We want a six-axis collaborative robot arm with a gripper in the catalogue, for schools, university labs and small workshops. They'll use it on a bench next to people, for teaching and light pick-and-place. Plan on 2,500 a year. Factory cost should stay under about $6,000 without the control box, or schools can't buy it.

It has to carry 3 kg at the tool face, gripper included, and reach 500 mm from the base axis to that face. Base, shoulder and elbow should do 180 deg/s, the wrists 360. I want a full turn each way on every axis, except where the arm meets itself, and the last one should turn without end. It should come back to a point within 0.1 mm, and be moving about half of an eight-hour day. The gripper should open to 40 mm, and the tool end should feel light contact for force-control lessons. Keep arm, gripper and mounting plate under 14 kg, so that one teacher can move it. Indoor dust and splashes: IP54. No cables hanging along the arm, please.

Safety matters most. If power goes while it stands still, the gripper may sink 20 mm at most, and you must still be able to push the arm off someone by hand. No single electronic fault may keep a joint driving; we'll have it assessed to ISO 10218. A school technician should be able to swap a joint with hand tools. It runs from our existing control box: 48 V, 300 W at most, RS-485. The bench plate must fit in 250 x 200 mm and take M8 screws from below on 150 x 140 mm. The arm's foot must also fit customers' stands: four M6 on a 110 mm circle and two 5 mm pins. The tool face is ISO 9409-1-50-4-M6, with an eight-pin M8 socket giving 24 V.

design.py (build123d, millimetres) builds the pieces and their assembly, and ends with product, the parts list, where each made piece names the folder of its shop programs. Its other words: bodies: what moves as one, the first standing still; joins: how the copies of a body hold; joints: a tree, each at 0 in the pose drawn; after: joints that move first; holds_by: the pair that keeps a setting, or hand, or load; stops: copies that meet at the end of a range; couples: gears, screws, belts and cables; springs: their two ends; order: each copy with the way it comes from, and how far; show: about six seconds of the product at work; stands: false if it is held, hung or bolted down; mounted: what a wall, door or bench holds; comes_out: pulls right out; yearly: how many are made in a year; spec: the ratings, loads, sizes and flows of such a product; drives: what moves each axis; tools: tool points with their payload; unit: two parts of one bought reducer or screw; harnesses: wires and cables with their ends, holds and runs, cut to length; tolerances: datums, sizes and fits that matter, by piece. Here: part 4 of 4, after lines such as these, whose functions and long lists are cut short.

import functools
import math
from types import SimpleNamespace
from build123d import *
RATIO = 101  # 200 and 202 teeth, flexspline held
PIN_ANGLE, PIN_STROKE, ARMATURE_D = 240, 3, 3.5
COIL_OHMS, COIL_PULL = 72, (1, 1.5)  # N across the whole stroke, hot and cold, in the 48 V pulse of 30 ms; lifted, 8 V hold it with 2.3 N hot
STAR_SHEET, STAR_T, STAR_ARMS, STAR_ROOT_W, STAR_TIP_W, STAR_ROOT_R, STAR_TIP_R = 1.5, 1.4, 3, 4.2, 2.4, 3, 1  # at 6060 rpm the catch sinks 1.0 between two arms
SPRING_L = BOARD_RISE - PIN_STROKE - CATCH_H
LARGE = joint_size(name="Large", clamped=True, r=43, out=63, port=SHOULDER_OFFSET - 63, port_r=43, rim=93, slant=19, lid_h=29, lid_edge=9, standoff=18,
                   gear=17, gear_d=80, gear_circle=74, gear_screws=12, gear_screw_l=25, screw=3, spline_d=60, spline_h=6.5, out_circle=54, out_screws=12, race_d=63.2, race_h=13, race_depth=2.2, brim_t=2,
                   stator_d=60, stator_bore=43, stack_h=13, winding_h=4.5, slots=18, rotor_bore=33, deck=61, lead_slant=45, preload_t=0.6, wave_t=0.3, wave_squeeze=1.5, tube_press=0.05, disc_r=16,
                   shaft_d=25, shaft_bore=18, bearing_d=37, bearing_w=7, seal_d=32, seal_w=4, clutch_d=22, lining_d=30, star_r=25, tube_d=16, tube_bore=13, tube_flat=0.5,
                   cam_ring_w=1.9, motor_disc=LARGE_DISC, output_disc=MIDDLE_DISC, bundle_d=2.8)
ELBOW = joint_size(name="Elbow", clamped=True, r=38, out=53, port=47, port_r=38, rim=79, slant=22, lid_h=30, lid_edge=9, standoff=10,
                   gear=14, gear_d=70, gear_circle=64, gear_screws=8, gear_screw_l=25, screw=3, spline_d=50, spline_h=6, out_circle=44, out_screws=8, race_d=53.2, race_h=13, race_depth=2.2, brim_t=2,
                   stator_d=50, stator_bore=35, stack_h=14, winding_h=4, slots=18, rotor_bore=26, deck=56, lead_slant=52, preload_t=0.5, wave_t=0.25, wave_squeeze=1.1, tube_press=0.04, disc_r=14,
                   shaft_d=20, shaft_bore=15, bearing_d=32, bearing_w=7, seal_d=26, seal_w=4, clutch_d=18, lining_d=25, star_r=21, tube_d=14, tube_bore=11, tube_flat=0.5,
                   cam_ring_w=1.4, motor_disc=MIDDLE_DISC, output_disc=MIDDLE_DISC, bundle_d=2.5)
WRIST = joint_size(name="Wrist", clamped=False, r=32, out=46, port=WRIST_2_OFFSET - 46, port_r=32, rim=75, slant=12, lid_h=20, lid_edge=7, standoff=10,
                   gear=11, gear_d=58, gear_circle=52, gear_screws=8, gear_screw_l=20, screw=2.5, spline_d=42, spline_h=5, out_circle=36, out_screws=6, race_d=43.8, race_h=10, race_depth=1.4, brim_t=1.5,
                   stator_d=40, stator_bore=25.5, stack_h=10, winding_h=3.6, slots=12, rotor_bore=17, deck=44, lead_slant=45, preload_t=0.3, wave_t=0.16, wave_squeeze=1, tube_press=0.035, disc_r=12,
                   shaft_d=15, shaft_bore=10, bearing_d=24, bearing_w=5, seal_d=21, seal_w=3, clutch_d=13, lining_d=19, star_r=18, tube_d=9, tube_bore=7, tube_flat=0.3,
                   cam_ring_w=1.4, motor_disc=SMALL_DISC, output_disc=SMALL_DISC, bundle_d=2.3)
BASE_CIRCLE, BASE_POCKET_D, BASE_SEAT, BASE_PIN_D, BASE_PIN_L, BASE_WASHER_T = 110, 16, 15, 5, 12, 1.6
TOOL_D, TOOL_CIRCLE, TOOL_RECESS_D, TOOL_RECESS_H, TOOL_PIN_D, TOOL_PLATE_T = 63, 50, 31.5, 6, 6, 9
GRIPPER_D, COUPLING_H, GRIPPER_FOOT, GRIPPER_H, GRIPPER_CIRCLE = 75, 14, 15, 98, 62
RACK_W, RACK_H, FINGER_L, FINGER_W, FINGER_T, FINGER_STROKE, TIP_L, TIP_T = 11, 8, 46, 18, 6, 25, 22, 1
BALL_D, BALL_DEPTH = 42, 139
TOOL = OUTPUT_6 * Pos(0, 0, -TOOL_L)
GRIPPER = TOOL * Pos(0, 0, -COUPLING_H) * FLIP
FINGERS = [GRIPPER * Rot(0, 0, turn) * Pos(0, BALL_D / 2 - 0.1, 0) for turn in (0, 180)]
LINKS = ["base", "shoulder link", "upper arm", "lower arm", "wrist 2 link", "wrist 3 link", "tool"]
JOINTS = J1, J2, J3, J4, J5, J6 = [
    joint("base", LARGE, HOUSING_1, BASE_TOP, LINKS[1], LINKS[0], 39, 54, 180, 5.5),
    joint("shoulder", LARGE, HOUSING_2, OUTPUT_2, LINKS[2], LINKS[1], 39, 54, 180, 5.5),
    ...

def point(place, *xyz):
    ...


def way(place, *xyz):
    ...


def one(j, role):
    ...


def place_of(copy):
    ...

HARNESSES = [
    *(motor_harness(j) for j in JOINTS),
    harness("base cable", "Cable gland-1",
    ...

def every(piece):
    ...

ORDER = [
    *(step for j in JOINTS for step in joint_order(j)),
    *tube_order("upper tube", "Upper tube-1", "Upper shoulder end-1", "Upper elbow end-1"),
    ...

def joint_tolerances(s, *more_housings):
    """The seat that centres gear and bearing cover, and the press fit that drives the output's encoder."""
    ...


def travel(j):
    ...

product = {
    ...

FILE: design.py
    "joints": [
        *({"name": j.name, "type": "hinge", "on": on, "moves": moves, "at": point(j.place, 0, 0, j.size.race_low), "axis": way(j.place, 0, 0, 1), **travel(j)} for j, on, moves in zip(JOINTS, LINKS, LINKS[1:])),
        *({"name": f"{j.name} rotor", "type": "hinge", "on": j.body, "moves": f"{j.name} rotor", "at": point(j.place, 0, 0, j.size.stack_low), "axis": way(j.place, 0, 0, 1)} for j in JOINTS),
        # the wave spring presses each star between its linings, so that it turns with the rotor until the catch stops it
        *({"name": f"{j.name} slip clutch", "type": "hinge", "on": f"{j.name} rotor", "moves": f"{j.name} brake star", "at": point(j.place, 0, 0, j.size.star_low + STAR_T / 2), "axis": way(j.place, 0, 0, 1),
           "holds_by": [j.parts["friction washer"][1], one(j, "brake star")]} for j in JOINTS),
        *({"name": f"{j.name} brake", "type": "slide", "on": j.body, "moves": f"{j.name} brake pin", "at": point(place_of(one(j, "brake pin")), 0, 0, 0), "axis": way(j.place, 0, 0, 1), "range": [-PIN_STROKE, 0]} for j in JOINTS),
        *({"name": name, "type": "slide", "on": "tool", "moves": name, "at": point(finger, 0, 0, GRIPPER_H), "axis": way(finger, 0, 1, 0), "range": [0.2 - BALL_D / 2, FINGER_STROKE - BALL_D / 2], "after": {"ball": 40}}
          for name, finger in zip(("left finger", "right finger"), FINGERS)),
        {"name": "ball", "type": "slide", "on": "tool", "moves": "ball", "at": point(GRIPPER, 0, 0, BALL_DEPTH), "axis": way(GRIPPER, 0, 0, 1), "range": [0, 40], "comes_out": True, "holds_by": ["Finger tip-1", "Ball-1"]},
    ],
    "stops": [{"joint": f"{j.name} brake", "at": at, "between": [one(j, a), one(j, b)]} for j in JOINTS for at, a, b in ((0, "brake pin", "brake coil"), (-PIN_STROKE, "brake catch", "brake guide"))],
    "couples": [
        *({"follows": f"{j.name} rotor", "drive": j.name, "ratio": -RATIO if j.size is LARGE else RATIO, "between": [one(j, "wave generator"), one(j, "flexspline" if j.size is LARGE else "circular spline")], "unit": True} for j in JOINTS),
        {"follows": "right finger", "drive": "left finger", "ratio": 1, "between": ["Gripper finger-2", "Gripper finger-1"], "unit": True},
    ],
    "springs": [{"copy": one(j, "brake spring"), "from": [j.body, point(place_of(one(j, "brake spring")), 0, 0, SPRING_L)], "to": [f"{j.name} brake pin", point(place_of(one(j, "brake spring")), 0, 0, 0)]} for j in JOINTS],
    "drives": [
        *({"joint": j.name, "by": [one(j, "stator"), one(j, "rotor")], "rated": j.rated, "peak": j.peak, "speed": j.speed, "brake": True} for j in JOINTS),
        *({"joint": f"{j.name} brake", "by": [one(j, "brake coil"), one(j, "brake pin")], "rated": COIL_PULL[0], "peak": COIL_PULL[1], "speed": 100} for j in JOINTS),
        {"joint": "left finger", "by": ["Gripper body-1", "Gripper finger-1"], "rated": 130, "peak": 130, "speed": 75, "brake": True},
    ],
    "tolerances": {**joint_tolerances(LARGE), **joint_tolerances(ELBOW), **joint_tolerances(WRIST, "Long wrist housing")},
    "tools": [{"on": "Tool plate-1", "at": point(TOOL, 0, 0, 0), "payload_kg": 3}],
    "harnesses": HARNESSES,
    "order": ORDER,
    "show": [
        {"move": {"shoulder": 14, "elbow": -2, "wrist 1": 12}, "seconds": 1},
        {"move": {"shoulder": -14, "elbow": -14, "wrist 1": -28}, "seconds": 1},
        {"move": {"base": 40, "shoulder": -20, "elbow": -30, "wrist 1": 25, "wrist 2": 55, "wrist 3": 180}, "seconds": 1.3},
        {"move": {"base": 75, "shoulder": 6, "elbow": -24, "wrist 1": -18, "wrist 2": 0, "wrist 3": 270}, "seconds": 1.2},
        {"move": {"shoulder": 28, "elbow": -17.5, "wrist 1": 10.5}, "seconds": 0.8},
        {"move": {"left finger": 4}, "seconds": 0.4},
        {"move": {"left finger": 0}, "seconds": 0.3},
        {"move": {"base": 0, "shoulder": 0, "elbow": 0, "wrist 1": 0, "wrist 3": 0}, "seconds": 1.5},
    ],
    "stands": False,
    "mounted": every("Stand post"),
    "spec": {"grams": 12400,
             "volts": 48, "watts": 300, "ip": 54, "mates": [["Tool plate-1", f"PCD {TOOL_CIRCLE}"], ["Base-1", f"PCD {BASE_CIRCLE}"]]},
}
